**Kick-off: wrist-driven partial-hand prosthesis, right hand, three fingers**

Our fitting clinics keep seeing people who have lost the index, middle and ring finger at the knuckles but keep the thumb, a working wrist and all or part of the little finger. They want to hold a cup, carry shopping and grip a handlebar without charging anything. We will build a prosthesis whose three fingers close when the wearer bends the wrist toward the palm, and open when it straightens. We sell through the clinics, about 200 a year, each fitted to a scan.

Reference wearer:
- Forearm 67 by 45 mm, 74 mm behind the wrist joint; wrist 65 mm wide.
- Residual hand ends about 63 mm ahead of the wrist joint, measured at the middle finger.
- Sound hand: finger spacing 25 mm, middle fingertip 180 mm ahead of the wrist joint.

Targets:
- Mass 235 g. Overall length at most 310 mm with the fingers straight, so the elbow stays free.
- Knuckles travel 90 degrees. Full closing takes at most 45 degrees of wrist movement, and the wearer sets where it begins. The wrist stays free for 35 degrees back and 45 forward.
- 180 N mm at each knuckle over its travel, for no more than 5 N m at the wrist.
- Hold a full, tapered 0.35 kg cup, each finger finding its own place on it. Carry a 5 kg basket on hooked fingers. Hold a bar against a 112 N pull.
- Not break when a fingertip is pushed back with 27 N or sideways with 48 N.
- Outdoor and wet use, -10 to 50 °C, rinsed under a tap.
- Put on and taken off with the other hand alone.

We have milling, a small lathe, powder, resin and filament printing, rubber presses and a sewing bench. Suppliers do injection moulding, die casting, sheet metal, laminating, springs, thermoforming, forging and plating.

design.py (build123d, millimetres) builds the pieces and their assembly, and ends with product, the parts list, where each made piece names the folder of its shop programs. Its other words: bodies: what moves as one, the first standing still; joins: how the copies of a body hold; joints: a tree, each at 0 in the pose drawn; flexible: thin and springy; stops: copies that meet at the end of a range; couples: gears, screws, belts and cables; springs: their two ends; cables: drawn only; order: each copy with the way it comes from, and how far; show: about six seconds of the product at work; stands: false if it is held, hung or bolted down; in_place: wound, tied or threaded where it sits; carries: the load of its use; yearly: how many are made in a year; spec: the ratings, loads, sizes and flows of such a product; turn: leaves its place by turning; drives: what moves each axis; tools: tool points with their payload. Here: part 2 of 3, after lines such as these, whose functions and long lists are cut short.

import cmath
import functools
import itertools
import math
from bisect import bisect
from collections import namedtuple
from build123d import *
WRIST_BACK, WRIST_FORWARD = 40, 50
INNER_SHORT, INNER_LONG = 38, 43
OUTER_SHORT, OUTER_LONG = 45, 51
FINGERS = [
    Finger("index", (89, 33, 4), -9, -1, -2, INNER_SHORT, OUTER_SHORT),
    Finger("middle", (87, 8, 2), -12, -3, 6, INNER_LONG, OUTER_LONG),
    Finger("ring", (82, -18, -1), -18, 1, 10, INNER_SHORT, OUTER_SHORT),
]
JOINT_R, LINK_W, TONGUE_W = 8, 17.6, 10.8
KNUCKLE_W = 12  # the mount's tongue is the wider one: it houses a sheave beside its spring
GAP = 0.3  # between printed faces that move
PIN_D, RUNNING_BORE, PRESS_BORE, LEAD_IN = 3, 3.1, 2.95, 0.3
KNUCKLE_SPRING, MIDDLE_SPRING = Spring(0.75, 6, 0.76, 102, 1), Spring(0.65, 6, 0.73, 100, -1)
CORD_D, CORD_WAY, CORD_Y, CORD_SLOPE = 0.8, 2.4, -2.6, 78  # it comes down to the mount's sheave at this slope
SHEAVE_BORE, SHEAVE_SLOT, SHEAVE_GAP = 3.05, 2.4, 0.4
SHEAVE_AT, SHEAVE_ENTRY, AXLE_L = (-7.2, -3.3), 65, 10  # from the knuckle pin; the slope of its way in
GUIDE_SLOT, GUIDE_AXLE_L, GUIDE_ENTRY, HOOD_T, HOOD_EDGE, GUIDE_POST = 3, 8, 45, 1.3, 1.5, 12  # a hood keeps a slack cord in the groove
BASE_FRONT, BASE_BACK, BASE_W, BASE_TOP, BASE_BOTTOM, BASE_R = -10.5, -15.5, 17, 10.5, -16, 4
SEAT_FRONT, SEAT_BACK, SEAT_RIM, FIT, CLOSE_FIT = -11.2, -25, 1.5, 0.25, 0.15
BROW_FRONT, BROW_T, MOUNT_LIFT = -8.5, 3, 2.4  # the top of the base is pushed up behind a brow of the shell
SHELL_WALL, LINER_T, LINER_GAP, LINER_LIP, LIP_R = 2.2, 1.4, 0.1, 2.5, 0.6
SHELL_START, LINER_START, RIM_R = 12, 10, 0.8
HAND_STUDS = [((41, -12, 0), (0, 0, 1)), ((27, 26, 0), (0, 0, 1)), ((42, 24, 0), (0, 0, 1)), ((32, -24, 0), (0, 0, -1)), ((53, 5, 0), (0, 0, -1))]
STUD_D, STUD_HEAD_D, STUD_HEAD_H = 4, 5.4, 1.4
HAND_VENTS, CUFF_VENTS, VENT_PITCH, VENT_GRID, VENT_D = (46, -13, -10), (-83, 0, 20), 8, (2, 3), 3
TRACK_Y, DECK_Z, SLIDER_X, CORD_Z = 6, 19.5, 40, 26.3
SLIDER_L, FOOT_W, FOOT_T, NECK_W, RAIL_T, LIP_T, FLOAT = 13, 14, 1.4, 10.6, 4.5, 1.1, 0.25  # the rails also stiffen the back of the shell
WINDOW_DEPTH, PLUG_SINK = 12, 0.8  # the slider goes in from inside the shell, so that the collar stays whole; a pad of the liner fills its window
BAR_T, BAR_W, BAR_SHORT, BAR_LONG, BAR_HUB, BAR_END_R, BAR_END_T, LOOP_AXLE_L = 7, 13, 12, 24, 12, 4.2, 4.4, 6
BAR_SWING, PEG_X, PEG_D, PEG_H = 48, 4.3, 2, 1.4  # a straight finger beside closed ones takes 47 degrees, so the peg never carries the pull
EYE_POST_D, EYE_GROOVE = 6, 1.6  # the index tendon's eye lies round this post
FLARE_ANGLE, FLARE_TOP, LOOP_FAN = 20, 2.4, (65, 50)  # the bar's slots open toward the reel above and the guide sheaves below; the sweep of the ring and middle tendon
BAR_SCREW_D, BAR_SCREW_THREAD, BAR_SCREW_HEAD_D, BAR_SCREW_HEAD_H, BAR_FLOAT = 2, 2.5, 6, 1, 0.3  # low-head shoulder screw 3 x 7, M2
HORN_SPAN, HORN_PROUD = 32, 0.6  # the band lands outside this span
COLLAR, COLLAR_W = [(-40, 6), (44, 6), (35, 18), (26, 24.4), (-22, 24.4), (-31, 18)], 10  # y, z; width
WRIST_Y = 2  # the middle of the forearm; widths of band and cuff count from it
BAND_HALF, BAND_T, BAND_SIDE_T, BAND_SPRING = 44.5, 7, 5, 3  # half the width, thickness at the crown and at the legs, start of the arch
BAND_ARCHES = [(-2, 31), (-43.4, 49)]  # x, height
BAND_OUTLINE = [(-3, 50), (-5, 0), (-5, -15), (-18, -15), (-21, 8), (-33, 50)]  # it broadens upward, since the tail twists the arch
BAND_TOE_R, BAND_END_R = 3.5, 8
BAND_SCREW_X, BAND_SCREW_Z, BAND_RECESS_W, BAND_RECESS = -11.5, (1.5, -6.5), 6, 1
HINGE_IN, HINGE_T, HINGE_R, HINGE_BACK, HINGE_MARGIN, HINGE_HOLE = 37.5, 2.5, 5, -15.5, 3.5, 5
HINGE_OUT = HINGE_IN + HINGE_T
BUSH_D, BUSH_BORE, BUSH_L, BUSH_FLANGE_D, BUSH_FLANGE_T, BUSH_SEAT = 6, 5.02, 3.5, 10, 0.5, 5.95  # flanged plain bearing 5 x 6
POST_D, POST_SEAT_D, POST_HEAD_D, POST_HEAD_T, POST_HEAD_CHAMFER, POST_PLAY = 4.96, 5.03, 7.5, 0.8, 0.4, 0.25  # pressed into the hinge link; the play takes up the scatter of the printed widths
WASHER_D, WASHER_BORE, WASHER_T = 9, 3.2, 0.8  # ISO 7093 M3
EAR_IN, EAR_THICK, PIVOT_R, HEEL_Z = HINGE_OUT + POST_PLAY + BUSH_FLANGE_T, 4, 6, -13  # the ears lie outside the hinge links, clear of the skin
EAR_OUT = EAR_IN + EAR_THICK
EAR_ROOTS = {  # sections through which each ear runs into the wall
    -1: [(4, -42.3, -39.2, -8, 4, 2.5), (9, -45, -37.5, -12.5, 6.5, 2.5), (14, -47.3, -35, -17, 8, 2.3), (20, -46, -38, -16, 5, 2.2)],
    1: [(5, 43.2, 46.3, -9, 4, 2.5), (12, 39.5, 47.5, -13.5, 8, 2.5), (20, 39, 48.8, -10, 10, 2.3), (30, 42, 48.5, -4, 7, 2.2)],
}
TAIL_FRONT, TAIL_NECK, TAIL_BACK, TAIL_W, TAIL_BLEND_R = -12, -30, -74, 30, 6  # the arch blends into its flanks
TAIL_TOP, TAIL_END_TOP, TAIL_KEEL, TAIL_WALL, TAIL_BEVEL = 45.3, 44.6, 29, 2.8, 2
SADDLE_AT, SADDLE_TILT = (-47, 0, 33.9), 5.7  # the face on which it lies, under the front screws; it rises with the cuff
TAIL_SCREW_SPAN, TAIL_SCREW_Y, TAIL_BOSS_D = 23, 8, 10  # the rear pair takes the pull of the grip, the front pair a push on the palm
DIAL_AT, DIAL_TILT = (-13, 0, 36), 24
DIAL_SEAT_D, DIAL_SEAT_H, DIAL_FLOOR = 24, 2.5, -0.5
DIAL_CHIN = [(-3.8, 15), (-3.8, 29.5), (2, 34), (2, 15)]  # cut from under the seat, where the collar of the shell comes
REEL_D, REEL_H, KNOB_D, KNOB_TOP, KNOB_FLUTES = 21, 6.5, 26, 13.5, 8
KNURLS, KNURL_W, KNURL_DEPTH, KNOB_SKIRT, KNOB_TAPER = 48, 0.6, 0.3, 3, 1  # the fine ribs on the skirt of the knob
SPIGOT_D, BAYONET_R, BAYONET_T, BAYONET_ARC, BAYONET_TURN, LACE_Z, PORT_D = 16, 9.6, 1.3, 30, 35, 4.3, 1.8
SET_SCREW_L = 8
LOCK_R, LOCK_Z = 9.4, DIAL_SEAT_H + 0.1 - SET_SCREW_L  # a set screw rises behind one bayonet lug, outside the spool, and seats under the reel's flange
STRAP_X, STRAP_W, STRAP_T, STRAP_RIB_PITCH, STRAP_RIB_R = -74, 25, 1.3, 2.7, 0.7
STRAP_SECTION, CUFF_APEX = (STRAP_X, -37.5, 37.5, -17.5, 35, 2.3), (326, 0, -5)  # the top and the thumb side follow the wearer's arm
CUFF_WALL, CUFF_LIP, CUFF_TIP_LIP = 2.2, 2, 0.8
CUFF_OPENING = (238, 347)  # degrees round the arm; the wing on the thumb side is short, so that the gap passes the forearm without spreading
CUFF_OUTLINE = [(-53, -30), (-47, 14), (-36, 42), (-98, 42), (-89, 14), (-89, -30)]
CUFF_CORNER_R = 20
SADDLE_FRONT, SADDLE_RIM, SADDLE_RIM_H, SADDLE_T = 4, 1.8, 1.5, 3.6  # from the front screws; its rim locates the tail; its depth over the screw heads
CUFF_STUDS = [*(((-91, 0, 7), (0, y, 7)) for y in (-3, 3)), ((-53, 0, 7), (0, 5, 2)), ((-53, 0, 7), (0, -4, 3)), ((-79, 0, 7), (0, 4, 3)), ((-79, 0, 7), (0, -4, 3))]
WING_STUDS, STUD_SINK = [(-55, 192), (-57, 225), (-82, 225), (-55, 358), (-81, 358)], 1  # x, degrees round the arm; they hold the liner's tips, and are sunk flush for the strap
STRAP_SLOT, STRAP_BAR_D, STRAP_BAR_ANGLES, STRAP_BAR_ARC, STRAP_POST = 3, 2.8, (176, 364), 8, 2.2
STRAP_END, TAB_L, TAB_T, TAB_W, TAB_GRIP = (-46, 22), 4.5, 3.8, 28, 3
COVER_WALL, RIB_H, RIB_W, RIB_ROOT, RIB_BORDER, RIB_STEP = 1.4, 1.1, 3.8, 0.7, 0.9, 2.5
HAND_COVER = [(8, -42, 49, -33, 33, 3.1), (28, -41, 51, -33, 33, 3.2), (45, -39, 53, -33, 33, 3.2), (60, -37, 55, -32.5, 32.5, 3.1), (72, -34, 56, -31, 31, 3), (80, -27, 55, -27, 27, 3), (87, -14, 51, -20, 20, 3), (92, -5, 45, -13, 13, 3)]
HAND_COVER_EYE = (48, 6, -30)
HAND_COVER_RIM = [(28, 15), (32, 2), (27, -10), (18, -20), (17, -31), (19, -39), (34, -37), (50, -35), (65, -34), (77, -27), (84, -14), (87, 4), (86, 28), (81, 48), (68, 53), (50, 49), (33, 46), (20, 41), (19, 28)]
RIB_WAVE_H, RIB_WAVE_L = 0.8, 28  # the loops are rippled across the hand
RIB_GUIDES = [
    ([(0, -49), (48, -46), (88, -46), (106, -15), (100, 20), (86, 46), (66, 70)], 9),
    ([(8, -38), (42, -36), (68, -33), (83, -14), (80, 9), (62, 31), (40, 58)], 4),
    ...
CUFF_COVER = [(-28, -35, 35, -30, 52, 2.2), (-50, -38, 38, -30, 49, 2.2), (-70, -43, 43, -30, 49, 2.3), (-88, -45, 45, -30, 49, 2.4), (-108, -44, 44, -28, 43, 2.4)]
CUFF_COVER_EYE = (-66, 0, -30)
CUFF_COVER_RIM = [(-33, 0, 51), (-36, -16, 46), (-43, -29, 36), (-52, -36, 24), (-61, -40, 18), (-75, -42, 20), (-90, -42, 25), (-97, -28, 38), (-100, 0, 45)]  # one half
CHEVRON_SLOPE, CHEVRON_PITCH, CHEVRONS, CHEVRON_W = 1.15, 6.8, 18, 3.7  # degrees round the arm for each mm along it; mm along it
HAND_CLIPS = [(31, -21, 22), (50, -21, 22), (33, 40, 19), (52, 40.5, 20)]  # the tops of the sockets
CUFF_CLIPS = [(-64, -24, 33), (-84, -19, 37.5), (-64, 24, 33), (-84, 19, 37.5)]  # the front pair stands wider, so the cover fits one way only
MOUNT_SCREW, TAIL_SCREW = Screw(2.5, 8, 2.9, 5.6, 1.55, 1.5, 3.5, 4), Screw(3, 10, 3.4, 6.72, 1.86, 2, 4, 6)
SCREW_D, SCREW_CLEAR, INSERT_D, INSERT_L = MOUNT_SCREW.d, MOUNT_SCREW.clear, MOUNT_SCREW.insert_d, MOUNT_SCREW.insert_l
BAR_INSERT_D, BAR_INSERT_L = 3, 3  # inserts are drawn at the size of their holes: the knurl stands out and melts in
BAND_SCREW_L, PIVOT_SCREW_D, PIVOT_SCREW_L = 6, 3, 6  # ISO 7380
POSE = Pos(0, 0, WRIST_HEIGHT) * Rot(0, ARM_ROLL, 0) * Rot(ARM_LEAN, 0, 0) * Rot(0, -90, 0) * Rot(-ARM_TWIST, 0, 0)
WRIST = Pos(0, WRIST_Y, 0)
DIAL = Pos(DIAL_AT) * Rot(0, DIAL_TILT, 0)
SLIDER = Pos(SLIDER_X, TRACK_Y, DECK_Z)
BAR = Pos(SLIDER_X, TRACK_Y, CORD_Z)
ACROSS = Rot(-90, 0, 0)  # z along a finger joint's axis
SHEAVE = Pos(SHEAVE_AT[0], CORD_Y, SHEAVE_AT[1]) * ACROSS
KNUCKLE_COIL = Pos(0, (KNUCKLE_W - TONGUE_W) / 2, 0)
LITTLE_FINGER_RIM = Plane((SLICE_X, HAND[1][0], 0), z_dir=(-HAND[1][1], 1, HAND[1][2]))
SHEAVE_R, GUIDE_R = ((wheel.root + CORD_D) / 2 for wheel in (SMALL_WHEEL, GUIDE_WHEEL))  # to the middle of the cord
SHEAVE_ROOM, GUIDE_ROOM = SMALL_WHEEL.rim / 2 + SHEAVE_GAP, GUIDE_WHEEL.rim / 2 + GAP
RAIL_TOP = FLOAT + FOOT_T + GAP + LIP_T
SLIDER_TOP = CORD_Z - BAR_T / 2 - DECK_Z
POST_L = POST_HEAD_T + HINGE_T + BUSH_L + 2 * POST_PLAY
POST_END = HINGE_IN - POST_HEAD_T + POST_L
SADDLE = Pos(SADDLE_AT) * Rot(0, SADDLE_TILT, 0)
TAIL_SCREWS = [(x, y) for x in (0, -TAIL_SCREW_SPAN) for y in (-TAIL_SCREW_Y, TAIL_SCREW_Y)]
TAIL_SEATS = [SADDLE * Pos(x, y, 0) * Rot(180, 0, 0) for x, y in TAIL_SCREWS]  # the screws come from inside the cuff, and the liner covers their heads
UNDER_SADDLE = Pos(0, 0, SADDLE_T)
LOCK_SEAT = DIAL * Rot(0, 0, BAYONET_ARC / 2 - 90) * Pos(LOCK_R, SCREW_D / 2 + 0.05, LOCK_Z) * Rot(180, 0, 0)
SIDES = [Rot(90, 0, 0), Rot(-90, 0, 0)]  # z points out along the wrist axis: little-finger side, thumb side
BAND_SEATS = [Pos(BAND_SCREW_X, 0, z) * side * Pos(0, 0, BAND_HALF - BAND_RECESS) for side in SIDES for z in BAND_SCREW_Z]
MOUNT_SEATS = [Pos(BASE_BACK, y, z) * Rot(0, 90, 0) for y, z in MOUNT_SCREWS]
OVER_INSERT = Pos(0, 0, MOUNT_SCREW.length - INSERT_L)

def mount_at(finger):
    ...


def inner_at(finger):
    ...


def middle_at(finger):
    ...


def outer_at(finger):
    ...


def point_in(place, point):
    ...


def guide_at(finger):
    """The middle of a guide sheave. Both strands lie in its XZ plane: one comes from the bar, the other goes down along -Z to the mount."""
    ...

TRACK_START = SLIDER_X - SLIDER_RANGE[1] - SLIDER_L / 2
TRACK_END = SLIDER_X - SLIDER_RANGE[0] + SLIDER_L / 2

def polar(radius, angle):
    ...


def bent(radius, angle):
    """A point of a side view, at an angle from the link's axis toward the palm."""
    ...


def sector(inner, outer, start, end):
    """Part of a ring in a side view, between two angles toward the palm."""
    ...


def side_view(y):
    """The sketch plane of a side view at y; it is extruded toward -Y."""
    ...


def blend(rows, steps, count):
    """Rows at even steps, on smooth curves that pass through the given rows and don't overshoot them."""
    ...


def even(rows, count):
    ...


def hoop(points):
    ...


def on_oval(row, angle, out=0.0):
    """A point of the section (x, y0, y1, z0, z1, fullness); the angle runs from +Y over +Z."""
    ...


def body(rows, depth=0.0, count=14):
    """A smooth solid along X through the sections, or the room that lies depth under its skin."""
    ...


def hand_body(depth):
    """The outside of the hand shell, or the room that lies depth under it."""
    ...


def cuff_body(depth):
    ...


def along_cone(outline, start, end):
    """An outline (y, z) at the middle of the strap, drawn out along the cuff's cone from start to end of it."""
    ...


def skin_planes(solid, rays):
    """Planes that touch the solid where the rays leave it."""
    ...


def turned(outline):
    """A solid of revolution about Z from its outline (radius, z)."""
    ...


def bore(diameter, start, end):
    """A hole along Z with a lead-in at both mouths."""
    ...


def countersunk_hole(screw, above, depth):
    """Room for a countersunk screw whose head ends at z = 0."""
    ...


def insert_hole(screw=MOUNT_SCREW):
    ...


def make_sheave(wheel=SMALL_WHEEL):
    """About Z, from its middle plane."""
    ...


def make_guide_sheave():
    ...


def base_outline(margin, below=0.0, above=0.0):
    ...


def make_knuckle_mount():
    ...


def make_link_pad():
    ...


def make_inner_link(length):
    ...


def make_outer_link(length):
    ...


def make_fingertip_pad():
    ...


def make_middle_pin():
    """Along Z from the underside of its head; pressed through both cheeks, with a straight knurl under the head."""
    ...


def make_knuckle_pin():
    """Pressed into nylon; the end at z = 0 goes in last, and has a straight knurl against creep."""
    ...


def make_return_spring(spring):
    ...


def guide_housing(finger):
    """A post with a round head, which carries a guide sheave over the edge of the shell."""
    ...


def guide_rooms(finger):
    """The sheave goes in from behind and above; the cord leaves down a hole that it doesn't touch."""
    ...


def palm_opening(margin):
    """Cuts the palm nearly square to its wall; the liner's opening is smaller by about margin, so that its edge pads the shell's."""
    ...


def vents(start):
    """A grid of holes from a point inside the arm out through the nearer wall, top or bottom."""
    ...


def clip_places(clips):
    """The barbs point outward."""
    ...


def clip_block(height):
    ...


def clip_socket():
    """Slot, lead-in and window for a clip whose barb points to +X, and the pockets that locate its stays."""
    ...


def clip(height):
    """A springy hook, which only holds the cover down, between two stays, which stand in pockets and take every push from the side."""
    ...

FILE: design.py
def wrist_ear(side):
    """An arm from the wall of the shell back to the wrist pivot; side is -1 or 1. Its heel meets the band when the wrist is bent fully forward."""
    edge, root = BAND_OUTLINE[1][0], EAR_ROOTS[side][2]
    neck, heel = (Vector(edge, z).rotate(Axis.Z, WRIST_FORWARD) for z in (-math.sqrt(PIVOT_R ** 2 - edge ** 2), HEEL_Z))
    with BuildPart() as ear:
        with BuildSketch(side_view(WRIST_Y + side * (EAR_IN + EAR_OUT) / 2)) as outline:
            with BuildLine():
                Polyline(neck, heel, (root[0], root[3] + 3), (root[0], root[4] - 3), polar(PIVOT_R, 95))
                ThreePointArc(polar(PIVOT_R, 95), (-PIVOT_R, 0), neck)
            make_face()
            fillet(outline.vertices().sort_by_distance(heel)[0], 1.5)
        extrude(amount=EAR_THICK / 2, both=True)
        fillet(ear.faces().filter_by(Plane.XZ).edges(), 0.5)
        add(body(EAR_ROOTS[side], count=6))
        add(hand_body(SHELL_WALL - 0.2), mode=Mode.SUBTRACT)
    return ear.part


def pivot_rooms():
    """The bush's seat and the washer's recess; Z points out along the wrist axis."""
    floor = POST_END - POST_PLAY
    return [Pos(0, 0, floor) * Solid.make_cylinder(WASHER_D / 2 + GAP, 6), bore(BUSH_SEAT, EAR_IN, floor)]


def brow_outline(margin, above):
    with BuildSketch() as brow:
        add(base_outline(margin, above=above))
        split(bisect_by=Plane.ZX.offset(JOINT_R + GAP))
    return brow.sketch


def knuckle_seat(finger):
    with BuildPart() as seat:
        with BuildSketch(Plane.YZ.offset(SEAT_FRONT)):
            add(base_outline(SEAT_RIM, MOUNT_LIFT, BROW_T - SEAT_RIM))
        extrude(amount=SEAT_BACK - SEAT_FRONT)
        with BuildSketch(Plane.YZ.offset(SEAT_FRONT)):
            add(brow_outline(SEAT_RIM, BROW_T - SEAT_RIM))
        extrude(amount=BROW_FRONT - SEAT_FRONT)
        fillet(seat.edges().group_by(Axis.X)[-1], 0.5)
    return mount_at(finger) * seat.part


def knuckle_pocket(finger):
    with BuildPart() as pocket:
        with BuildSketch(Plane.YZ.offset(BASE_BACK)):
            add(base_outline(FIT, MOUNT_LIFT))
        extrude(amount=8)
        with BuildSketch(Plane.YZ.offset(BASE_FRONT + CLOSE_FIT)):
            add(brow_outline(SEAT_RIM, 0))
        extrude(amount=8, mode=Mode.SUBTRACT)
        add([seat * insert_hole() for seat in MOUNT_SEATS])
    return mount_at(finger) * pocket.part


def band_face():
    """The front of the band when the wrist is bent fully back; it looks toward the fingers."""
    high, low = (point_in(Rot(0, WRIST_BACK, 0), (x, 0, z)) for x, z in BAND_OUTLINE[:2])
    return Plane(point_in(WRIST, low), x_dir=(0, 1, 0), z_dir=Vector(0, 1, 0).cross(high - low))


def track_block():
    with BuildPart() as block:
        with BuildSketch(Plane.XY.offset(DECK_Z + RAIL_TOP)):
            with Locations((TRACK_START, TRACK_Y)):
                Rectangle(TRACK_END + RAIL_T - TRACK_START, FOOT_W + 2 * (GAP + RAIL_T), align=(Align.MIN, Align.CENTER))
        extrude(amount=-10)
    return block.part


def slider_window(margin, sink):
    """Through the floor at the front end of the track. Once the bar is screwed on, it and the slider's foot embrace the lips."""
    with BuildPart() as window:
        with BuildSketch(Plane.XY.offset(DECK_Z - sink)):
            with Locations((TRACK_END + margin, TRACK_Y)):
                RectangleRounded(SLIDER_L + 2 * (GAP + margin), FOOT_W + 2 * (GAP + margin), 0.8 + margin, align=(Align.MAX, Align.CENTER))
        extrude(amount=-WINDOW_DEPTH)
    return window.part


def wrist_collar():
    """The collar stiffens the shell between the ears, and is the slider's rear stop. The band lands on its two horns, well to the sides, when the wrist is bent fully back."""
    with BuildPart() as collar:
        with BuildSketch(Plane.YZ.offset(SHELL_START + 0.5)) as arch:
            Polygon(*COLLAR, align=None)
            fillet(arch.vertices().filter_by_position(Axis.Y, 15, 30), 4)
        extrude(amount=COLLAR_W)
        split(bisect_by=band_face())
        with BuildSketch(band_face()):
            Rectangle(HORN_SPAN, 100)
        extrude(amount=HORN_PROUD, mode=Mode.SUBTRACT)
        with Locations((TRACK_START, 0, DECK_Z + RAIL_TOP)):
            Box(COLLAR_W, 100, 10, align=(Align.MIN, Align.CENTER, Align.MIN), mode=Mode.SUBTRACT)
    return collar.part


def make_hand_shell():
    outside, room, track = hand_body(0), hand_body(SHELL_WALL), FOOT_W + 2 * GAP
    clips = clip_places(HAND_CLIPS)
    with BuildPart() as shell:
        add(outside)
        add(room, mode=Mode.SUBTRACT)
        split(bisect_by=LITTLE_FINGER_RIM)
        fillet(shell.faces().filter_by(LITTLE_FINGER_RIM).edges(), LIP_R)
        split(bisect_by=Plane.YZ.offset(SHELL_START))
        fillet(shell.faces().filter_by(Plane.YZ)[0].outer_wire().edges(), RIM_R)
        add(palm_opening(0), mode=Mode.SUBTRACT)
        for fitting in [track_block(), wrist_collar(), *map(knuckle_seat, FINGERS), *map(guide_housing, FINGERS), *(place * clip_block(12) for place in clips)]:
            add(fitting.cut(hand_body(SHELL_WALL - 0.6)))
        add([wrist_ear(-1), wrist_ear(1)])
        add([WRIST * side * cut for side in SIDES for cut in pivot_rooms()], mode=Mode.SUBTRACT)
        with BuildSketch(Plane.YZ.offset(TRACK_END)):  # the slider's T-slot
            with Locations((TRACK_Y, DECK_Z)):
                Rectangle(track, RAIL_TOP - LIP_T, align=(Align.CENTER, Align.MIN))
                Rectangle(NECK_W + 2 * GAP, 2 * SLIDER_TOP, align=(Align.CENTER, Align.MIN))
        extrude(amount=TRACK_START - TRACK_END, mode=Mode.SUBTRACT)
        add(slider_window(0, 0), mode=Mode.SUBTRACT)
        add([knuckle_pocket(finger) for finger in FINGERS], mode=Mode.SUBTRACT)
        add([cut for finger in FINGERS for cut in guide_rooms(finger)], mode=Mode.SUBTRACT)
        add([place * clip_socket() for place in clips], mode=Mode.SUBTRACT)
        with Locations(*skin_planes(outside, HAND_STUDS)):
            Cylinder(STUD_D / 2 + 0.1, 4 * SHELL_WALL, mode=Mode.SUBTRACT)
        add(vents(HAND_VENTS), mode=Mode.SUBTRACT)
    return shell.part


def studs(outside, lining, rays, sunk=False):
    """Mushroom studs that rise from the lining and snap through the wall round it; a sunk one ends flush with the wall."""
    r, head = STUD_D / 2, STUD_HEAD_D / 2
    under, top = (0.1 - STUD_SINK, -0.1) if sunk else (0.1, STUD_HEAD_H)
    roots = [(plane, -lining.distance_to(plane.origin) - LINER_T / 2) for plane in skin_planes(outside, rays)]
    return [plane.location * turned([(0, root), (r, root), (r, under), (head, under), (head, under + 0.4), (r - 0.6, top), (0, top)]) for plane, root in roots]


def make_hand_liner():
    with BuildPart() as liner:
        add(hand_body(SHELL_WALL + LINER_GAP))
        add(hand_body(SHELL_WALL + LINER_GAP + LINER_T), mode=Mode.SUBTRACT)
        split(bisect_by=LITTLE_FINGER_RIM.offset(-LINER_LIP))
        fillet(liner.faces().filter_by(LITTLE_FINGER_RIM).edges(), LIP_R)
        split(bisect_by=Plane.YZ.offset(LINER_START))
        add([palm_opening(LINER_LIP), vents(HAND_VENTS)], mode=Mode.SUBTRACT)
        add(studs(hand_body(0), hand_body(SHELL_WALL + LINER_GAP), HAND_STUDS))
        add(slider_window(-GAP, PLUG_SINK).cut(hand_body(SHELL_WALL + LINER_GAP + LINER_T / 2)))
    return liner.part


def make_tendon_slider():
    """A shoe in the track. A shoulder screw in its insert is the bar's pivot, and holds the bar down against the slope of the lace."""
    with BuildPart() as slider:
        with BuildSketch(Plane.YZ):
            with Locations((0, FLOAT)):
                Rectangle(FOOT_W, FOOT_T, align=(Align.CENTER, Align.MIN))
                Rectangle(NECK_W, SLIDER_TOP - FLOAT, align=(Align.CENTER, Align.MIN))
        extrude(amount=SLIDER_L / 2, both=True)
        chamfer(slider.edges().filter_by(Axis.Z), 0.8)
        chamfer(slider.edges().filter_by(Axis.Y).group_by(Axis.Z)[0], 2 * LEAD_IN)
        add(bore(BAR_INSERT_D, FLOAT, SLIDER_TOP), mode=Mode.SUBTRACT)
        with BuildSketch(Plane.XY.offset(SLIDER_TOP)):  # the peg of the bar swings in this slot
            swing = BAR_SWING - math.degrees(FLOAT / PEG_X)
            SlotArc(Edge.make_three_point_arc(polar(PEG_X, -swing), (PEG_X, 0), polar(PEG_X, swing)), PEG_D + 2 * FLOAT)
        extrude(amount=-PEG_H - FLOAT, mode=Mode.SUBTRACT)
    return slider.part


def strand_room(left, right):
    """The room of a sheave in the bar, and of its two strands, which leave toward +X, swing so far to each side and rise."""
    half, flare_end = SHEAVE_SLOT / 2, SHEAVE_ROOM + (FLARE_TOP - SHEAVE_SLOT / 2) / math.tan(math.radians(FLARE_ANGLE))
    with BuildPart() as room:
        with BuildSketch():
            Circle(SHEAVE_ROOM)
            first, last = Vector(bent(SHEAVE_ROOM, 90 + right)), Vector(polar(SHEAVE_ROOM, 90 + left))
            Polygon(first, first + Vector(bent(2 * BAR_W, right)), last + Vector(polar(2 * BAR_W, left)), last, align=None)
        extrude(amount=BAR_T, both=True)
        add(turned([(0, -half), (2 * BAR_W, -half), (2 * BAR_W, FLARE_TOP), (flare_end, FLARE_TOP), (SHEAVE_ROOM + 0.1, half), (0, half)]), mode=Mode.INTERSECT)
    return room.part


def make_balance_bar():
    """From its pivot, in the plane of the cords. The long arm pulls the index tendon; the short one, by a sheave, the cord of the other two fingers."""
    half, high = BAR_W / 2, BAR_T / 2
    with BuildPart() as bar:
        with BuildSketch():
            with BuildLine():
                for side in (-1, 1):
                    Polyline((side * half, -BAR_SHORT), (side * half, BAR_HUB), (side * BAR_END_R, BAR_LONG))
                ThreePointArc((-half, -BAR_SHORT), (0, -BAR_SHORT - half), (half, -BAR_SHORT))
                ThreePointArc((-BAR_END_R, BAR_LONG), (0, BAR_LONG + BAR_END_R), (BAR_END_R, BAR_LONG))
            make_face()
        extrude(amount=high, both=True)
        with BuildSketch(Plane.YZ):  # the long arm thins under the cover
            flank = [(-BAR_LONG, high), (BAR_HUB, high), (BAR_LONG - BAR_END_R, BAR_END_T / 2), (BAR_LONG + 2, BAR_END_T / 2), (BAR_LONG + BAR_END_R + 0.2, BAR_END_T / 2 - 0.6)]
            Polygon(*((y, -z) for y, z in flank), *reversed(flank), align=None)
        extrude(amount=BAR_W, both=True, mode=Mode.INTERSECT)
        with Locations((PEG_X, 0, -high)):
            Cylinder(PEG_D / 2, PEG_H, align=(Align.CENTER, Align.CENTER, Align.MAX))
        add([Rot(0, 0, 180) * strand_room(BAR_SWING, BAR_SWING), Pos(0, -BAR_SHORT) * Rot(180, 0, 0) * strand_room(*LOOP_FAN)], mode=Mode.SUBTRACT)
        with Locations((0, 0, high)):
            Hole(BAR_SCREW_HEAD_D / 2 + GAP, BAR_FLOAT)
        add([bore(RUNNING_BORE, -high, high - BAR_FLOAT), Pos(0, -BAR_SHORT) * bore(PRESS_BORE, -high, high)], mode=Mode.SUBTRACT)
        add(Pos(0, BAR_LONG) * make_ring(EYE_POST_D + 2 * CORD_WAY, EYE_POST_D, -EYE_GROOVE / 2, EYE_GROOVE / 2), mode=Mode.SUBTRACT)
    return bar.part


# ================================================================ covers
@functools.cache
def fine_rows(rows):
    return sorted(even(rows, 120))


def section_at(rows, x):
    rows = fine_rows(tuple(rows))
    k = bisect(rows, [x])
    return [u + (v - u) * (x - rows[k - 1][0]) / (rows[k][0] - rows[k - 1][0]) for u, v in zip(rows[k - 1], rows[k])]


def on_skin(rows, x, angle):
    return on_oval(section_at(rows, x), angle)


def angle_over(rows, x, y):
    """The angle at which the top of a body lies over (x, y)."""
    _, y0, y1, _, _, full = section_at(rows, x)
    c = (2 * y - y0 - y1) / (y1 - y0)
    return math.degrees(math.atan2((1 - abs(c) ** full) ** (1 / full), c))


def seen_from(eye, point, z):
    eye = Vector(eye)
    return eye + (Vector(point) - eye) * (z - eye.Z) / (Vector(point).Z - eye.Z)


def rim_cone(eye, rim):
    """Trims a cover along its rim, nearly square to its skin."""
    return Solid.make_loft([Wire([hoop([seen_from(eye, point, z) for point in rim])]) for z in (0, 60)], ruled=True)


def rib(rows, stations):
    """A round rib through stations (x, angle, half width) on the skin, rooted in the wall; it is low at both ends."""
    points, sections = [on_skin(rows, x, angle) for x, angle, _ in stations], []
    for k, (point, (x, angle, half)) in enumerate(zip(points, stations)):
        up = (on_skin(rows, x + 0.2, angle) - point).cross(point - on_skin(rows, x, angle + 0.2)).normalized()
        across = up.cross(points[min(k + 1, len(points) - 1)] - points[max(k - 1, 0)]).normalized()
        high = min(RIB_H, 0.8 * half) if 0 < k < len(points) - 1 else 0.35
        left, right = (point - up * RIB_ROOT + across * half * way for way in (-1, 1))
        crest = up * (high + RIB_ROOT) * 4 / 3
        sections.append(Wire([Edge.make_bezier(left, left + crest + across * 0.3 * half, right + crest - across * 0.3 * half, right), Edge.make_line(right, left)]))
    return Solid.make_loft(sections)


def inside_rim(eye, rim):
    """Tells whether a rib of this half width, at a point of the skin, lies inside the plain border along the rim."""
    level = max(point[2] for point in map(tuple, rim))
    edge = hoop([seen_from(eye, point, level) for point in rim])
    marks = [(tuple(edge @ (k / 200)), edge % (k / 200)) for k in range(200)]

    def inside(point, half):
        seen = seen_from(eye, point, level)
        place = tuple(seen)
        mark, way = min(marks, key=lambda m: math.dist(m[0], place))
        return way.cross(seen - Vector(mark)).Z * (point.Z - eye[2]) / (level - eye[2]) > RIB_BORDER + 0.6 * half

    return inside


def runs(rows, line, inside):
    """The stretches of a line of stations that lie inside the border, each with its stations evenly spaced."""
    for keep, group in itertools.groupby(line, lambda station: bool(station) and inside(on_skin(rows, *station[:2]), station[2])):
        stretch = list(group)
        if keep and len(stretch) > 2:
            steps = [(on_skin(rows, *a[:2]) - on_skin(rows, *b[:2])).length for a, b in zip(stretch, stretch[1:])]
            if sum(steps) > 2 * RIB_STEP:
                yield blend(stretch, steps, max(round(sum(steps) / RIB_STEP), 3) + 1)


def hand_cover_rim():
    return [on_skin(HAND_COVER, x, angle_over(HAND_COVER, x, y)) for x, y in HAND_COVER_RIM]


def hand_cover_ribs():
    guides = [[a + (Vector(b) - a) * k / count for a, b in zip(map(Vector, near), far)] for (near, count), (far, _) in zip(RIB_GUIDES, RIB_GUIDES[1:]) for k in range(count)]
    curves = [Edge.make_spline(guide) for guide in guides]
    plans = [[(point.X + RIB_WAVE_H * math.sin(math.tau * point.Y / RIB_WAVE_L), point.Y) for point in curve.positions([k / steps for k in range(steps + 1)])] for curve in curves for steps in [round(2 * curve.length)]]
    over = lambda x, y: HAND_COVER[0][0] + 1 < x < HAND_COVER[-1][0] - 1 and section_at(HAND_COVER, x)[1] < y < section_at(HAND_COVER, x)[2]
    inside, ribs = inside_rim(HAND_COVER_EYE, hand_cover_rim()), []
    lines = [[over(x, y) and (x, angle_over(HAND_COVER, x, y)) for x, y in plan] for plan in plans]
    skins = [[station and tuple(on_skin(HAND_COVER, *station)) for station in line] for line in lines]
    for k, skin in enumerate(skins):
        beside = [point for other in skins[max(k - 1, 0):k + 2] if other is not skin for point in other if point]
        line = [station and (*station, min(0.42 * min(math.dist(place, point) for point in beside), RIB_W / 2)) for station, place in zip(lines[k], skin)]
        ribs += [rib(HAND_COVER, stations) for stations in runs(HAND_COVER, line, inside)]
    return ribs


def cuff_cover_rim():
    return [(x, -y, z) for x, y, z in CUFF_COVER_RIM] + CUFF_COVER_RIM[-2:0:-1]


def cuff_cover_ribs():
    """Chevrons that point to the elbow."""
    front, back = CUFF_COVER_RIM[0][0], CUFF_COVER_RIM[-1][0]
    inside, ribs = inside_rim(CUFF_COVER_EYE, cuff_cover_rim()), []
    for apex in (front - k * CHEVRON_PITCH for k in range(1, CHEVRONS + 1)):
        for side in (-1, 1):
            line = [(x, 90 + side * CHEVRON_SLOPE * (x - apex), CHEVRON_W / 2) for x in (apex + 2.5 + i / 2 for i in range(140)) if back < x < front]
            ribs += [rib(CUFF_COVER, stations) for stations in runs(CUFF_COVER, line, inside)]
    return ribs


def make_cover(rows, eye, rim, ribs, clips):
    with BuildPart() as cover:
        add(body(rows, count=20))
        add(body(rows, COVER_WALL, count=20), mode=Mode.SUBTRACT)
        add(rim_cone(eye, rim), mode=Mode.INTERSECT)
        with BuildPart():
            add([place * clip(16) for place in clips])
            add(body(rows, COVER_WALL - 0.6, count=20), mode=Mode.INTERSECT)
        add(ribs)
    return cover.part


def make_hand_cover():
    return make_cover(HAND_COVER, HAND_COVER_EYE, hand_cover_rim(), hand_cover_ribs(), clip_places(HAND_CLIPS))


def make_cuff_cover():
    return make_cover(CUFF_COVER, CUFF_COVER_EYE, cuff_cover_rim(), cuff_cover_ribs(), clip_places(CUFF_CLIPS))

# ================================================================ wrist
def band_arch(x, height):
    """A section of the band: an arch over the wrist with straight legs."""
    def edge(half, top):
        leg = [Vector(x, half, BAND_SPRING - 4.5 * k) for k in range(5, 0, -1)]
        crown = [on_oval((x, -half, half, 2 * BAND_SPRING - top, top, 2.1), 12 * k) for k in range(16)]
        steps = [-0.7 * k for k in range(5, 0, -1)]
        return Edge.make_spline([*leg, *crown, *(Vector(x, -half, point.Z) for point in reversed(leg))], parameters=[*steps, *range(16), *(15 - step for step in reversed(steps))])

    arches = [edge(BAND_HALF, height), edge(BAND_HALF - BAND_SIDE_T, height - BAND_T / math.cos(math.radians(DIAL_TILT)))]
    return Face(Wire([*arches, *(Edge.make_line(arches[0] @ end, arches[1] @ end) for end in (0, 1))]))


def tail_plan(margin):
    with BuildSketch() as plan:
        with Locations((TAIL_FRONT, 0)):
            Rectangle(TAIL_FRONT - TAIL_BACK + margin, TAIL_W + 2 * margin, align=(Align.MAX, Align.CENTER))
        fillet(plan.vertices().group_by(Axis.X)[0], 4 + margin)
    return plan.sketch


def saddle_z(x):
    return SADDLE_AT[2] + (SADDLE_AT[0] - x) * math.tan(math.radians(SADDLE_TILT))


def band_tail():
    """The tail carries the wrist's whole torque to the cuff; a keel leads it under the reel's seat into the arch."""
    end, keel, crest = TAIL_BACK - 1, TAIL_FRONT - 10, TAIL_FRONT - 13
    with BuildPart() as tail:
        with BuildSketch(Plane.XY.offset(TAIL_TOP)):
            add(tail_plan(0))
        extrude(amount=TAIL_TOP - TAIL_KEEL + 2, both=True)
        with BuildSketch(Plane.XZ) as profile:
            Polygon((end, saddle_z(end)), (TAIL_NECK, saddle_z(TAIL_NECK)), (keel, TAIL_KEEL), (TAIL_FRONT + 1, TAIL_KEEL - 1.5), (TAIL_FRONT + 1, TAIL_KEEL), (crest, TAIL_TOP),
                    (SADDLE_AT[0], TAIL_TOP), (end, TAIL_END_TOP), align=None)
            fillet(profile.vertices().filter_by_position(Axis.X, TAIL_NECK - 1, TAIL_FRONT - 5), 4)
        extrude(amount=TAIL_W, both=True, mode=Mode.INTERSECT)
        with BuildSketch(Plane.YZ):  # its back is bevelled under the cover
            with Locations((0, TAIL_TOP)):
                Trapezoid(3 * TAIL_W - 2 * TAIL_BEVEL, TAIL_W, 45, align=(Align.CENTER, Align.MAX))
        extrude(amount=end, mode=Mode.INTERSECT)
    return tail.part


def tail_room():
    """The tail is hollow round the bosses of its inserts, and open at its end to drain."""
    end, front = TAIL_BACK - 1, TAIL_NECK + 2
    with BuildPart() as room:
        with BuildSketch(Plane.XZ) as side:
            Polygon((end, saddle_z(end) + TAIL_WALL - 0.8), (front, saddle_z(front) + TAIL_WALL), (front, TAIL_TOP - TAIL_WALL), (end, TAIL_END_TOP - TAIL_WALL + 0.8), align=None)
            fillet(side.vertices().group_by(Axis.X)[-1], 3)
        extrude(amount=TAIL_W / 2 - TAIL_WALL, both=True)
        with BuildSketch(Plane(SADDLE)):
            with Locations(*((x, y + math.copysign(TAIL_BOSS_D / 2, y)) for x, y in TAIL_SCREWS)):
                SlotCenterToCenter(TAIL_BOSS_D, TAIL_BOSS_D, rotation=90)
        extrude(amount=TAIL_W / 2, mode=Mode.SUBTRACT)
        add([seat * insert_hole(TAIL_SCREW) for seat in TAIL_SEATS])
    return room.part


def band_trim():
    """The band's outline from the side, with a stub whose flanks blend into its rear edge."""
    with BuildPart() as trim:
        with BuildSketch(Plane.XZ) as side:
            Polygon(*reversed(BAND_OUTLINE), align=None)
            end, toe = side.vertices().group_by(Axis.Y)[0].sort_by(Axis.X)
            fillet(end, BAND_END_R)
            fillet(side.vertices().sort_by_distance(toe)[0], BAND_TOE_R)
            fillet(side.vertices().filter_by_position(Axis.Y, -1, 10), 60)
        extrude(amount=50, both=True)
        with Locations((TAIL_FRONT, 0, BAND_OUTLINE[0][1])):
            Box(TAIL_FRONT - BAND_ARCHES[1][0] - 0.5, TAIL_W - TAIL_BEVEL, TAIL_W, align=(Align.MAX, Align.CENTER, Align.MAX))
        fillet(trim.edges().filter_by(lambda e: abs(e.center().Y) < TAIL_W and 0.9 < abs((e % 0).Z) < 0.999), TAIL_BLEND_R)
    return trim.part


def make_wrist_band():
    low, high = min(BAND_SCREW_Z), max(BAND_SCREW_Z)
    with BuildPart() as band:
        loft([band_arch(*arch) for arch in BAND_ARCHES], ruled=True)
        add(band_trim(), mode=Mode.INTERSECT)
        fillet(band.faces().filter_by(GeomType.BSPLINE).edges(), RIM_R)
        split(bisect_by=Plane.YZ.offset(TAIL_NECK - 4))
        add(band_tail())
        add(tail_room(), mode=Mode.SUBTRACT)
        with BuildPart():
            with BuildSketch(Plane(DIAL).offset(DIAL_SEAT_H)):
                Circle(DIAL_SEAT_D / 2)
            extrude(amount=-DIAL_SEAT_H - BAND_T - 0.2)
            with BuildSketch(Plane.XZ):
                Polygon(*reversed(DIAL_CHIN), align=None)
            extrude(amount=DIAL_SEAT_D, both=True, mode=Mode.SUBTRACT)
        with BuildSketch(Plane(DIAL).offset(DIAL_SEAT_H)):  # room round the reel
            Circle(KNOB_D / 2 + 1)
        extrude(amount=8, mode=Mode.SUBTRACT)
        with BuildSketch(Plane(DIAL).offset(DIAL_FLOOR)):  # bayonet: entries, then grooves under the lips
            Circle(SPIGOT_D / 2 + FIT)
            for angle in (90, 270):
                add(sector(1, BAYONET_R + FIT, angle - BAYONET_TURN - BAYONET_ARC / 2 - 2, angle - BAYONET_TURN + BAYONET_ARC / 2 + 2))
        extrude(amount=4, mode=Mode.SUBTRACT)
        with BuildSketch(Plane(DIAL).offset(DIAL_FLOOR)):
            for angle in (90, 270):
                add(sector(1, BAYONET_R + FIT, angle - BAYONET_TURN, angle + BAYONET_ARC / 2 + 1))
        extrude(amount=BAYONET_T + FIT, mode=Mode.SUBTRACT)
        with BuildSketch(Plane.XZ):  # the hinge links slide into these seats
            with Locations((HINGE_BACK - FIT, (low + high) / 2)):
                Rectangle(20, high - low + 2 * (HINGE_MARGIN + FIT), align=(Align.MIN, Align.CENTER))
        extrude(amount=HINGE_OUT, both=True, mode=Mode.SUBTRACT)
        with BuildSketch(Plane.XZ):  # room for the ears
            Circle(PIVOT_R + 0.4)
        extrude(amount=BAND_HALF + 1, both=True, mode=Mode.SUBTRACT)
        for y in (BAND_RECESS - BAND_HALF, BAND_HALF + 2 - BAND_RECESS):
            with BuildSketch(side_view(y)):
                with Locations((BAND_SCREW_X, (low + high) / 2)):
                    SlotCenterToCenter(high - low, BAND_RECESS_W, rotation=90)
            extrude(amount=2, mode=Mode.SUBTRACT)
        with Locations(*BAND_SEATS):
            Hole(SCREW_CLEAR / 2, BAND_SIDE_T)
        add(LOCK_SEAT * insert_hole(), mode=Mode.SUBTRACT)
        with Locations(LOCK_SEAT):
            Hole(SCREW_CLEAR / 2, DIAL_SEAT_H - LOCK_Z + 1)
            Cylinder(INSERT_D / 2 + 0.6, SET_SCREW_L, align=(Align.CENTER, Align.CENTER, Align.MIN), mode=Mode.SUBTRACT)
    return band.part


def hinge_outline():
    low, high = min(BAND_SCREW_Z) - HINGE_MARGIN, max(BAND_SCREW_Z) + HINGE_MARGIN
    with BuildSketch() as outline:
        with BuildLine():
            heel = polar(HINGE_R, -45)
            FilletPolyline((0, high), (HINGE_BACK, high), (HINGE_BACK, low), (heel[0] + low - heel[1], low), heel, radius=2)
            ThreePointArc(heel, (HINGE_R, 0), (0, HINGE_R))
        make_face()
    return outline.sketch


def make_hinge_link():
    with BuildPart() as link:
        extrude(hinge_outline(), amount=HINGE_T, dir=(0, 0, 1))
        with Locations((0, 0, HINGE_T)):
            Hole(HINGE_HOLE / 2)
        with Locations(*((BAND_SCREW_X, z, HINGE_T) for z in BAND_SCREW_Z)):
            Hole(SCREW_D / 2)
    return link.part


def make_wrist_post():
    """Tapped M3, along Z from the face of its head. It is pressed into the hinge link, which so takes its load and holds it while the screw is tightened."""
    bore_r, r, seat, head, step = PIVOT_SCREW_D / 2, POST_D / 2, POST_SEAT_D / 2, POST_HEAD_D / 2, POST_HEAD_T + HINGE_T
    return turned([(bore_r, 0), (head - POST_HEAD_CHAMFER, 0), (head, POST_HEAD_CHAMFER), (head, POST_HEAD_T), (seat, POST_HEAD_T), (seat, step - LEAD_IN), (r, step),
                   (r, POST_L - LEAD_IN), (r - LEAD_IN, POST_L), (bore_r, POST_L)])


def make_wrist_bush():
    return turned([(BUSH_BORE / 2, 0), (BUSH_FLANGE_D / 2, 0), (BUSH_FLANGE_D / 2, BUSH_FLANGE_T), (BUSH_D / 2, BUSH_FLANGE_T), (BUSH_D / 2, BUSH_L), (BUSH_BORE / 2, BUSH_L)])


def make_reel_housing():
    with BuildPart() as housing:
        add(turned([(0, DIAL_FLOOR), (SPIGOT_D / 2, DIAL_FLOOR), (SPIGOT_D / 2, DIAL_SEAT_H + 0.1), (REEL_D / 2, DIAL_SEAT_H + 0.1), (REEL_D / 2, REEL_H), (6, REEL_H), (6, REEL_H + 3), (0, REEL_H + 3)]))
        with BuildSketch(Plane.XY.offset(DIAL_FLOOR)):
            for angle in (90, 270):
                add(sector(1, BAYONET_R, angle - BAYONET_ARC / 2, angle + BAYONET_ARC / 2))
        extrude(amount=BAYONET_T)
        with Locations((0, 0, DIAL_SEAT_H + 0.1)), PolarLocations(REEL_D / 2, 4, start_angle=45):  # grips for twisting it in
            Box(2, 3, 2.2, align=(Align.CENTER, Align.CENTER, Align.MIN))
        with Locations(Plane.YZ.offset(REEL_D / 2)), Locations((0, LACE_Z)), GridLocations(2 * SHEAVE_R, 0, 2, 1):
            Hole(PORT_D / 2, 3)
    return housing.part


def make_reel_knob():
    r, base = KNOB_D / 2, REEL_H + 0.1
    with BuildPart() as knob:
        add(turned([(6.05, base), (r - KNOB_TAPER, base), (r, base + KNOB_SKIRT), (r, KNOB_TOP - 2.2), (r - 2, KNOB_TOP - 0.4), (r - 3.4, KNOB_TOP - 0.4), (r - 3.6, KNOB_TOP - 1),
                    (r - 4.2, KNOB_TOP - 1), (r - 4.6, KNOB_TOP - 0.2), (0, KNOB_TOP), (0, base + 3), (6.05, base + 3)]))
        with BuildSketch(Plane.XY.offset(base + KNOB_SKIRT + 0.4)):
            with PolarLocations(r + 11.2, KNOB_FLUTES):
                Circle(12)
        extrude(amount=KNOB_TOP, mode=Mode.SUBTRACT)
        with BuildPart(mode=Mode.PRIVATE) as groove:
            with BuildSketch(Plane.XZ):
                Polygon((r - KNOB_TAPER - KNURL_DEPTH, base - 0.1), (r + 1, base - 0.1), (r + 1, base + KNOB_SKIRT - 0.3), (r - 2 * KNURL_DEPTH + 0.2, base + KNOB_SKIRT - 0.3), align=None)
            extrude(amount=KNURL_W / 2, both=True)
        with PolarLocations(0, KNURLS):
            add(groove.part, mode=Mode.SUBTRACT)
    return knob.part


# ================================================================ cuff
def cuff_trim(margin):
    """The outline of the cuff, or of its liner, which stands out by margin: shaped from the side and open under the wrist."""
    centre, (first, last) = Vector(0, sum(STRAP_SECTION[3:5]) / 2), CUFF_OPENING
    with BuildPart() as trim:
        with BuildSketch(Plane.XZ) as side:
            Polygon(*CUFF_OUTLINE, align=None)
            fillet(side.vertices().group_by(Axis.Y)[1], CUFF_CORNER_R)
            if margin:
                offset(amount=margin, kind=Kind.INTERSECTION)
        extrude(amount=50, both=True)
        with BuildSketch(Plane.YZ):
            drop = centre + Vector(polar(min(margin, CUFF_TIP_LIP) / math.sin(math.radians(last - first) / 2), (first + last) / 2))
            Polygon(drop, *(drop + Vector(polar(80, angle)) for angle in (first, (first + last) / 2, last)), align=None)
            with Locations(centre):
                Circle(18)
        extrude(amount=-120, mode=Mode.SUBTRACT)
        fillet(trim.edges().filter_by(lambda e: e.geom_type == GeomType.LINE and abs((e % 0).Y) > 0.3 and abs((e % 0).Z) > 0.3 and e.center().Z < 0), 5 + margin)
    return trim.part


STRAP_BAR_OUT = STRAP_SLOT + STRAP_BAR_D / 2


def strap_point(angle, out):
    """A point (y, z) that stands out from the cuff under the strap."""
    point, way = on_oval(STRAP_SECTION, angle), on_oval(STRAP_SECTION, angle + 0.1) - on_oval(STRAP_SECTION, angle - 0.1)
    return Vector(point.Y, point.Z) + Vector(way.Z, -way.Y).normalized() * out


def strap_lug(angle, way):
    """A flat bar on two posts, which the strap folds round; it reaches from angle toward the underside of the wrist."""
    bar = Edge.make_three_point_arc(*(strap_point(angle + way * STRAP_BAR_ARC * k / 2, STRAP_BAR_OUT) for k in range(3)))
    feet = [strap_point(angle + way * step, -1) for step in (STRAP_BAR_ARC + 4, -4)]
    with BuildSketch() as flat:
        SlotArc(bar, STRAP_BAR_D)
    with BuildSketch() as post:
        SlotArc(bar, STRAP_BAR_D + 1.6)
        Polygon(*[strap_point(angle - way * 3, STRAP_BAR_OUT), strap_point(angle + way * (STRAP_BAR_ARC + 3), STRAP_BAR_OUT), *feet][::way], align=None)
    half = STRAP_W / 2 + 0.5
    with BuildPart() as lug:
        add(along_cone(flat.sketch, -half - 0.5, half + 0.5))
        add([along_cone(post.sketch, side * half, side * (half + STRAP_POST)) for side in (-1, 1)])
    return lug.part


def wing_rays():
    return [((x, 0, sum(STRAP_SECTION[3:5]) / 2), (0, *polar(1, angle))) for x, angle in WING_STUDS]


def cuff_studs():
    outside, lining = cuff_body(0), cuff_body(CUFF_WALL + LINER_GAP)
    return studs(outside, lining, CUFF_STUDS) + studs(outside, lining, wing_rays(), sunk=True)


def make_cuff():
    clips = clip_places(CUFF_CLIPS)
    with BuildPart() as cuff:
        add(cuff_body(0))
        add(cuff_trim(0), mode=Mode.INTERSECT)
        fillet(cuff.faces().filter_by(GeomType.BSPLINE).sort_by(SortBy.AREA)[-1].edges(), RIM_R)
        with BuildPart():  # the saddle, on which the band's tail lies inside a low rim
            with BuildSketch(Plane.XY.offset(TAIL_KEEL - 1)):
                add(tail_plan(FIT + SADDLE_RIM))
            extrude(amount=TAIL_TOP - TAIL_KEEL)
            split(bisect_by=Plane(SADDLE).offset(SADDLE_RIM_H), keep=Keep.BOTTOM)
            split(bisect_by=Plane.YZ.offset(SADDLE_AT[0] + SADDLE_FRONT), keep=Keep.BOTTOM)
            with BuildPart(mode=Mode.SUBTRACT):
                with BuildSketch(Plane.XY.offset(TAIL_KEEL)):
                    add(tail_plan(FIT))
                extrude(amount=TAIL_TOP - TAIL_KEEL)
                split(bisect_by=Plane(SADDLE))
        add([strap_lug(angle, way) for angle, way in zip(STRAP_BAR_ANGLES, (1, -1))])
        add([place * clip_block(11) for place in clips])
        add(cuff_body(CUFF_WALL), mode=Mode.SUBTRACT)
        add([place * clip_socket() for place in clips], mode=Mode.SUBTRACT)
        add([seat * UNDER_SADDLE * countersunk_hole(TAIL_SCREW, 2, SADDLE_T + 1) for seat in TAIL_SEATS], mode=Mode.SUBTRACT)
        with Locations(*skin_planes(cuff_body(0), CUFF_STUDS)):
            Cylinder(STUD_D / 2 + 0.1, 4 * CUFF_WALL, mode=Mode.SUBTRACT)
        with Locations(*(plane.offset(0.5) for plane in skin_planes(cuff_body(0), wing_rays()))):
            CounterBoreHole(STUD_D / 2 + 0.1, STUD_HEAD_D / 2 + 0.2, STUD_SINK + 0.5, 2 * CUFF_WALL)
        add(vents(CUFF_VENTS), mode=Mode.SUBTRACT)
    return cuff.part


def make_cuff_liner():
    with BuildPart() as liner:
        add(cuff_body(CUFF_WALL + LINER_GAP))
        add(cuff_body(CUFF_WALL + LINER_GAP + LINER_T), mode=Mode.SUBTRACT)
        add(cuff_trim(CUFF_LIP), mode=Mode.INTERSECT)
        add(vents(CUFF_VENTS), mode=Mode.SUBTRACT)
        add(cuff_studs())
    return liner.part


def strap_path():
    """Sewn round the first bar, under the wrist, round the second bar and back on itself to the end tab. Let out to the tab, it is a loop that the hand passes through."""
    first, second = STRAP_BAR_ANGLES
    under, on_top = 0.15 + STRAP_T / 2, 0.25 + 1.5 * STRAP_T
    within, over = (STRAP_BAR_OUT + side * (0.1 + (STRAP_BAR_D + STRAP_T) / 2) for side in (-1, 1))
    ramp = lambda angle, start, end: (1 - math.cos(math.pi * min(max((angle - start) / (end - start), 0), 1))) / 2
    way = lambda angle: (strap_point(angle + 0.1, 0) - strap_point(angle - 0.1, 0)).normalized()
    sewn_out = lambda angle: on_top + (over - on_top) * ramp(angle, first + 32, first + STRAP_BAR_ARC)
    outer_out = lambda angle: on_top + (over - on_top) * (ramp(angle, second - 36, second - STRAP_BAR_ARC) + ramp(angle, first + 50, first + 6)) + (STRAP_T + 0.2) * ramp(angle, first + 72, first + 44)
    inner_out = lambda angle: under + (within - under) * (ramp(angle, first + 32, first + STRAP_BAR_ARC) + ramp(angle, second - 36, second - STRAP_BAR_ARC))
    sewn = Edge.make_spline([strap_point(a, sewn_out(a)) for a in range(first + 44, first - 1, -4)], [-way(first + 44), -way(first)])
    inner = Edge.make_spline([strap_point(a, inner_out(a)) for a in range(first, second + 1, 4)], [way(first), way(second)])
    outer = Edge.make_spline([*(strap_point(a, outer_out(a)) for a in range(second, first + 10, -4)), Vector(STRAP_END)], [-way(second), Vector(0, 1)], scale=False)
    return [sewn, Edge.make_tangent_arc(sewn @ 1, sewn % 1, inner @ 0), inner, Edge.make_tangent_arc(inner @ 1, inner % 1, outer @ 0), outer]


def make_strap():
    path = strap_path()
    beside = lambda edge, share, out: edge @ share + Vector((edge % share).Y, -(edge % share).X) * out
    with BuildSketch() as outline:
        with BuildLine():
            for edge in path:
                spans = math.ceil(edge.length / 12)
                for span, out in itertools.product(range(spans), (-STRAP_T / 2, STRAP_T / 2)):
                    Spline(*(beside(edge, (span + k / 6) / spans, out) for k in range(7)), tangents=[edge % (span / spans), edge % ((span + 1) / spans)])
            for edge, share in ((path[0], 0), (path[-1], 1)):
                Line(beside(edge, share, -STRAP_T / 2), beside(edge, share, STRAP_T / 2))
        make_face()
        outer = path[-1]  # the woven ribs of the loop side
        count = int((outer.length - TAB_GRIP) / STRAP_RIB_PITCH)
        with Locations(*(beside(outer, k * STRAP_RIB_PITCH / outer.length, 0.25 - STRAP_T / 2) for k in range(1, count))):
            Circle(STRAP_RIB_R)
    with BuildPart() as strap:
        add(along_cone(outline.sketch, -STRAP_W / 2, STRAP_W / 2))
    return strap.part


def tab_at():
    end, way = strap_path()[-1] @ 1, strap_path()[-1] % 1
    end, way = Vector(STRAP_X, end.X, end.Y), Vector(0, way.X, way.Y)
    edge = (Vector(CUFF_APEX) - end).normalized()
    return Plane(end, x_dir=edge, z_dir=way - edge * way.dot(edge)).location


def make_strap_tab():
    with BuildPart() as tab:
        with Locations((0, 0, -TAB_GRIP)):
            Box(TAB_W, TAB_T, TAB_L, align=(Align.CENTER, Align.CENTER, Align.MIN))
        fillet(tab.edges(), 0.8)
        Box(STRAP_W + 0.7, STRAP_T + 0.2, TAB_GRIP, align=(Align.CENTER, Align.CENTER, Align.MAX), mode=Mode.SUBTRACT)
    return tab.part


# ================================================================ standard parts
def hex_socket(across, top, depth):
    with BuildPart() as socket:
        with BuildSketch(Plane.XY.offset(top)):
            RegularPolygon(across / 2, 6, major_radius=False)
        extrude(amount=-depth)
    return socket.part


def shank(diameter, length):
    return [(0, -length), (0.4 * diameter, -length), (diameter / 2, 0.1 * diameter - length)]


def make_button_screw(diameter, length):
    head, high, key = {2.5: (4.7, 1.4, 1.5), 3: (5.7, 1.65, 2)}[diameter]
    with BuildPart() as screw:
        with BuildSketch(Plane.XZ):
            with BuildLine():
                Polyline((0.4 * diameter, high), (0, high), *shank(diameter, length), (diameter / 2, 0), (head / 2, 0), (head / 2, 0.2))
                RadiusArc((head / 2, 0.2), (0.4 * diameter, high), -diameter)
            make_face()
        revolve(axis=Axis.Z)
        add(hex_socket(key, high, 0.7 * high), mode=Mode.SUBTRACT)
    return screw.part


def make_countersunk_screw(size):
    with BuildPart() as screw:
        add(turned([*shank(size.d, size.length), (size.d / 2, -size.sunk), (size.head / 2, 0), (0, 0)]))
        add(hex_socket(size.key, 0, 0.7 * size.sunk), mode=Mode.SUBTRACT)
    return screw.part


def make_bar_screw():
    """Along Z from the end of its shoulder."""
    r, head, top = PIN_D / 2, BAR_SCREW_HEAD_D / 2, BAR_T + BAR_SCREW_HEAD_H
    with BuildPart() as screw:
        add(turned([*shank(BAR_SCREW_D, BAR_SCREW_THREAD), (BAR_SCREW_D / 2, 0), (r, 0), (r, BAR_T), (head, BAR_T), (head, top - LEAD_IN), (head - LEAD_IN, top), (0, top)]))
        add(hex_socket(1.5, top, 1.5), mode=Mode.SUBTRACT)
    return screw.part


def make_set_screw():
    with BuildPart() as screw:
        add(turned([*shank(SCREW_D, SET_SCREW_L), (SCREW_D / 2, 0), (0, 0)]))
        add(hex_socket(1.3, 0, 1.5), mode=Mode.SUBTRACT)
    return screw.part


def make_ring(outside, inside, start, end):
    return turned([(inside / 2, start), (outside / 2, start), (outside / 2, end), (inside / 2, end)])


def make_dowel(diameter, length):
    r = diameter / 2
    return turned([(0, 0), (0.8 * r, 0), (r, 0.2 * r), (r, length - 0.2 * r), (0.8 * r, length), (0, length)])


# ================================================================ assembly
INDEX, MIDDLE, RING = FINGERS
SHORT = [finger for finger in FINGERS if finger.inner == INNER_SHORT]
INSERT_SEATS = [mount_at(finger) * seat for finger in FINGERS for seat in MOUNT_SEATS]
BAR_SEAT = SLIDER * Pos(0, 0, SLIDER_TOP)
PIVOTS = [WRIST * side for side in SIDES]
REEL = WRIST * DIAL
LOOP = BAR * Pos(0, -BAR_SHORT, 0)
SHEAVES = [*(mount_at(finger) * SHEAVE for finger in FINGERS), BAR, LOOP]
AXLES = [mount_at(finger) * SHEAVE * Pos(0, 0, LEAD_IN - KNUCKLE_W / 2 - CORD_Y) for finger in FINGERS]
GUIDES = [guide_at(finger) * ACROSS for finger in FINGERS]


if __name__ == "__main__":
    mount, link_pad, fingertip_pad, middle_pin, knuckle_pin = make_knuckle_mount(), make_link_pad(), make_fingertip_pad(), make_middle_pin(), make_knuckle_pin()
    short_inner, short_outer, hinge_link, post, bush = make_inner_link(INNER_SHORT), make_outer_link(OUTER_SHORT), make_hinge_link(), make_wrist_post(), make_wrist_bush()
    knuckle_spring, middle_spring, sheave, axle = make_return_spring(KNUCKLE_SPRING), make_return_spring(MIDDLE_SPRING), make_sheave(), make_dowel(PIN_D, AXLE_L)
    band_screw, pivot_screw = make_button_screw(SCREW_D, BAND_SCREW_L), make_button_screw(PIVOT_SCREW_D, PIVOT_SCREW_L)
    countersunk_screw, tail_screw, tail_insert = make_countersunk_screw(MOUNT_SCREW), make_countersunk_screw(TAIL_SCREW), make_ring(TAIL_SCREW.insert_d, TAIL_SCREW.d, -TAIL_SCREW.insert_l, 0)
    guide_sheave, guide_axle = make_guide_sheave(), make_dowel(PIN_D, GUIDE_AXLE_L)
    washer, insert = make_ring(WASHER_D, WASHER_BORE, 0, WASHER_T), make_ring(INSERT_D, SCREW_D, -INSERT_L, 0)
    assembly = Compound(children=[
        POSE * WRIST * make_cuff(),  # Cuff-1
        POSE * WRIST * make_cuff_liner(),  # Cuff liner-1
        POSE * WRIST * make_cuff_cover(),  # Cuff cover-1
        POSE * WRIST * make_strap(),  # Strap-1
        POSE * WRIST * tab_at() * make_strap_tab(),  # Strap tab-1
        POSE * WRIST * make_wrist_band(),  # Wrist band-1
        POSE * REEL * make_reel_housing(),  # Reel housing-1
        POSE * REEL * make_reel_knob(),  # Reel knob-1
        POSE * WRIST * LOCK_SEAT * make_set_screw(),  # Reel lock screw-1
        *[POSE * WRIST * seat * tail_insert for seat in TAIL_SEATS],  # Tail insert
        *[POSE * WRIST * seat * UNDER_SADDLE * tail_screw for seat in TAIL_SEATS],  # Tail screw
        *[POSE * PIVOTS[0] * Pos(0, 0, z) * hinge_link for z in (HINGE_IN, -HINGE_OUT)],  # Hinge link
        *[POSE * WRIST * seat * band_screw for seat in BAND_SEATS],  # Band screw
        *[POSE * pivot * Pos(0, 0, POST_END - POST_L) * post for pivot in PIVOTS],  # Wrist post
        *[POSE * pivot * Pos(0, 0, EAR_IN - BUSH_FLANGE_T) * bush for pivot in PIVOTS],  # Wrist bush
        *[POSE * pivot * Pos(0, 0, POST_END) * washer for pivot in PIVOTS],  # Pivot washer
        *[POSE * pivot * Pos(0, 0, POST_END + WASHER_T) * pivot_screw for pivot in PIVOTS],  # Pivot screw
        POSE * make_hand_shell(),  # Hand shell-1
        POSE * make_hand_liner(),  # Hand liner-1
        POSE * make_hand_cover(),  # Hand cover-1
        POSE * SLIDER * make_tendon_slider(),  # Tendon slider-1
        POSE * BAR * make_balance_bar(),  # Balance bar-1
        *[POSE * place * sheave for place in SHEAVES],  # Sheave
        *[POSE * place * axle for place in AXLES],  # Sheave pin
        POSE * LOOP * Pos(0, 0, -LOOP_AXLE_L / 2) * make_dowel(PIN_D, LOOP_AXLE_L),  # Short sheave pin-1
        POSE * BAR_SEAT * make_ring(BAR_INSERT_D, BAR_SCREW_D, -BAR_INSERT_L, 0),  # Slider insert-1
        POSE * BAR_SEAT * make_bar_screw(),  # Bar screw-1
        *[POSE * place * guide_sheave for place in GUIDES],  # Guide sheave
        *[POSE * place * Pos(0, 0, -GUIDE_AXLE_L / 2) * guide_axle for place in GUIDES],  # Guide pin
        *[POSE * seat * insert for seat in [*INSERT_SEATS, WRIST * LOCK_SEAT]],  # Insert
        *[POSE * seat * OVER_INSERT * countersunk_screw for seat in INSERT_SEATS],  # Countersunk screw
        *[POSE * mount_at(finger) * mount for finger in FINGERS],  # Knuckle mount
        *[POSE * mount_at(finger) * KNUCKLE_COIL * knuckle_spring for finger in FINGERS],  # Knuckle spring
        *[POSE * outer_at(finger) * middle_spring for finger in FINGERS],  # Middle spring
        *[POSE * inner_at(finger) * short_inner for finger in SHORT],  # Short inner finger link
        POSE * inner_at(MIDDLE) * make_inner_link(INNER_LONG),  # Long inner finger link-1
        *[POSE * outer_at(finger) * short_outer for finger in SHORT],  # Short outer finger link
        POSE * outer_at(MIDDLE) * make_outer_link(OUTER_LONG),  # Long outer finger link-1
        *[POSE * middle_at(finger) * link_pad for finger in FINGERS],  # Link pad
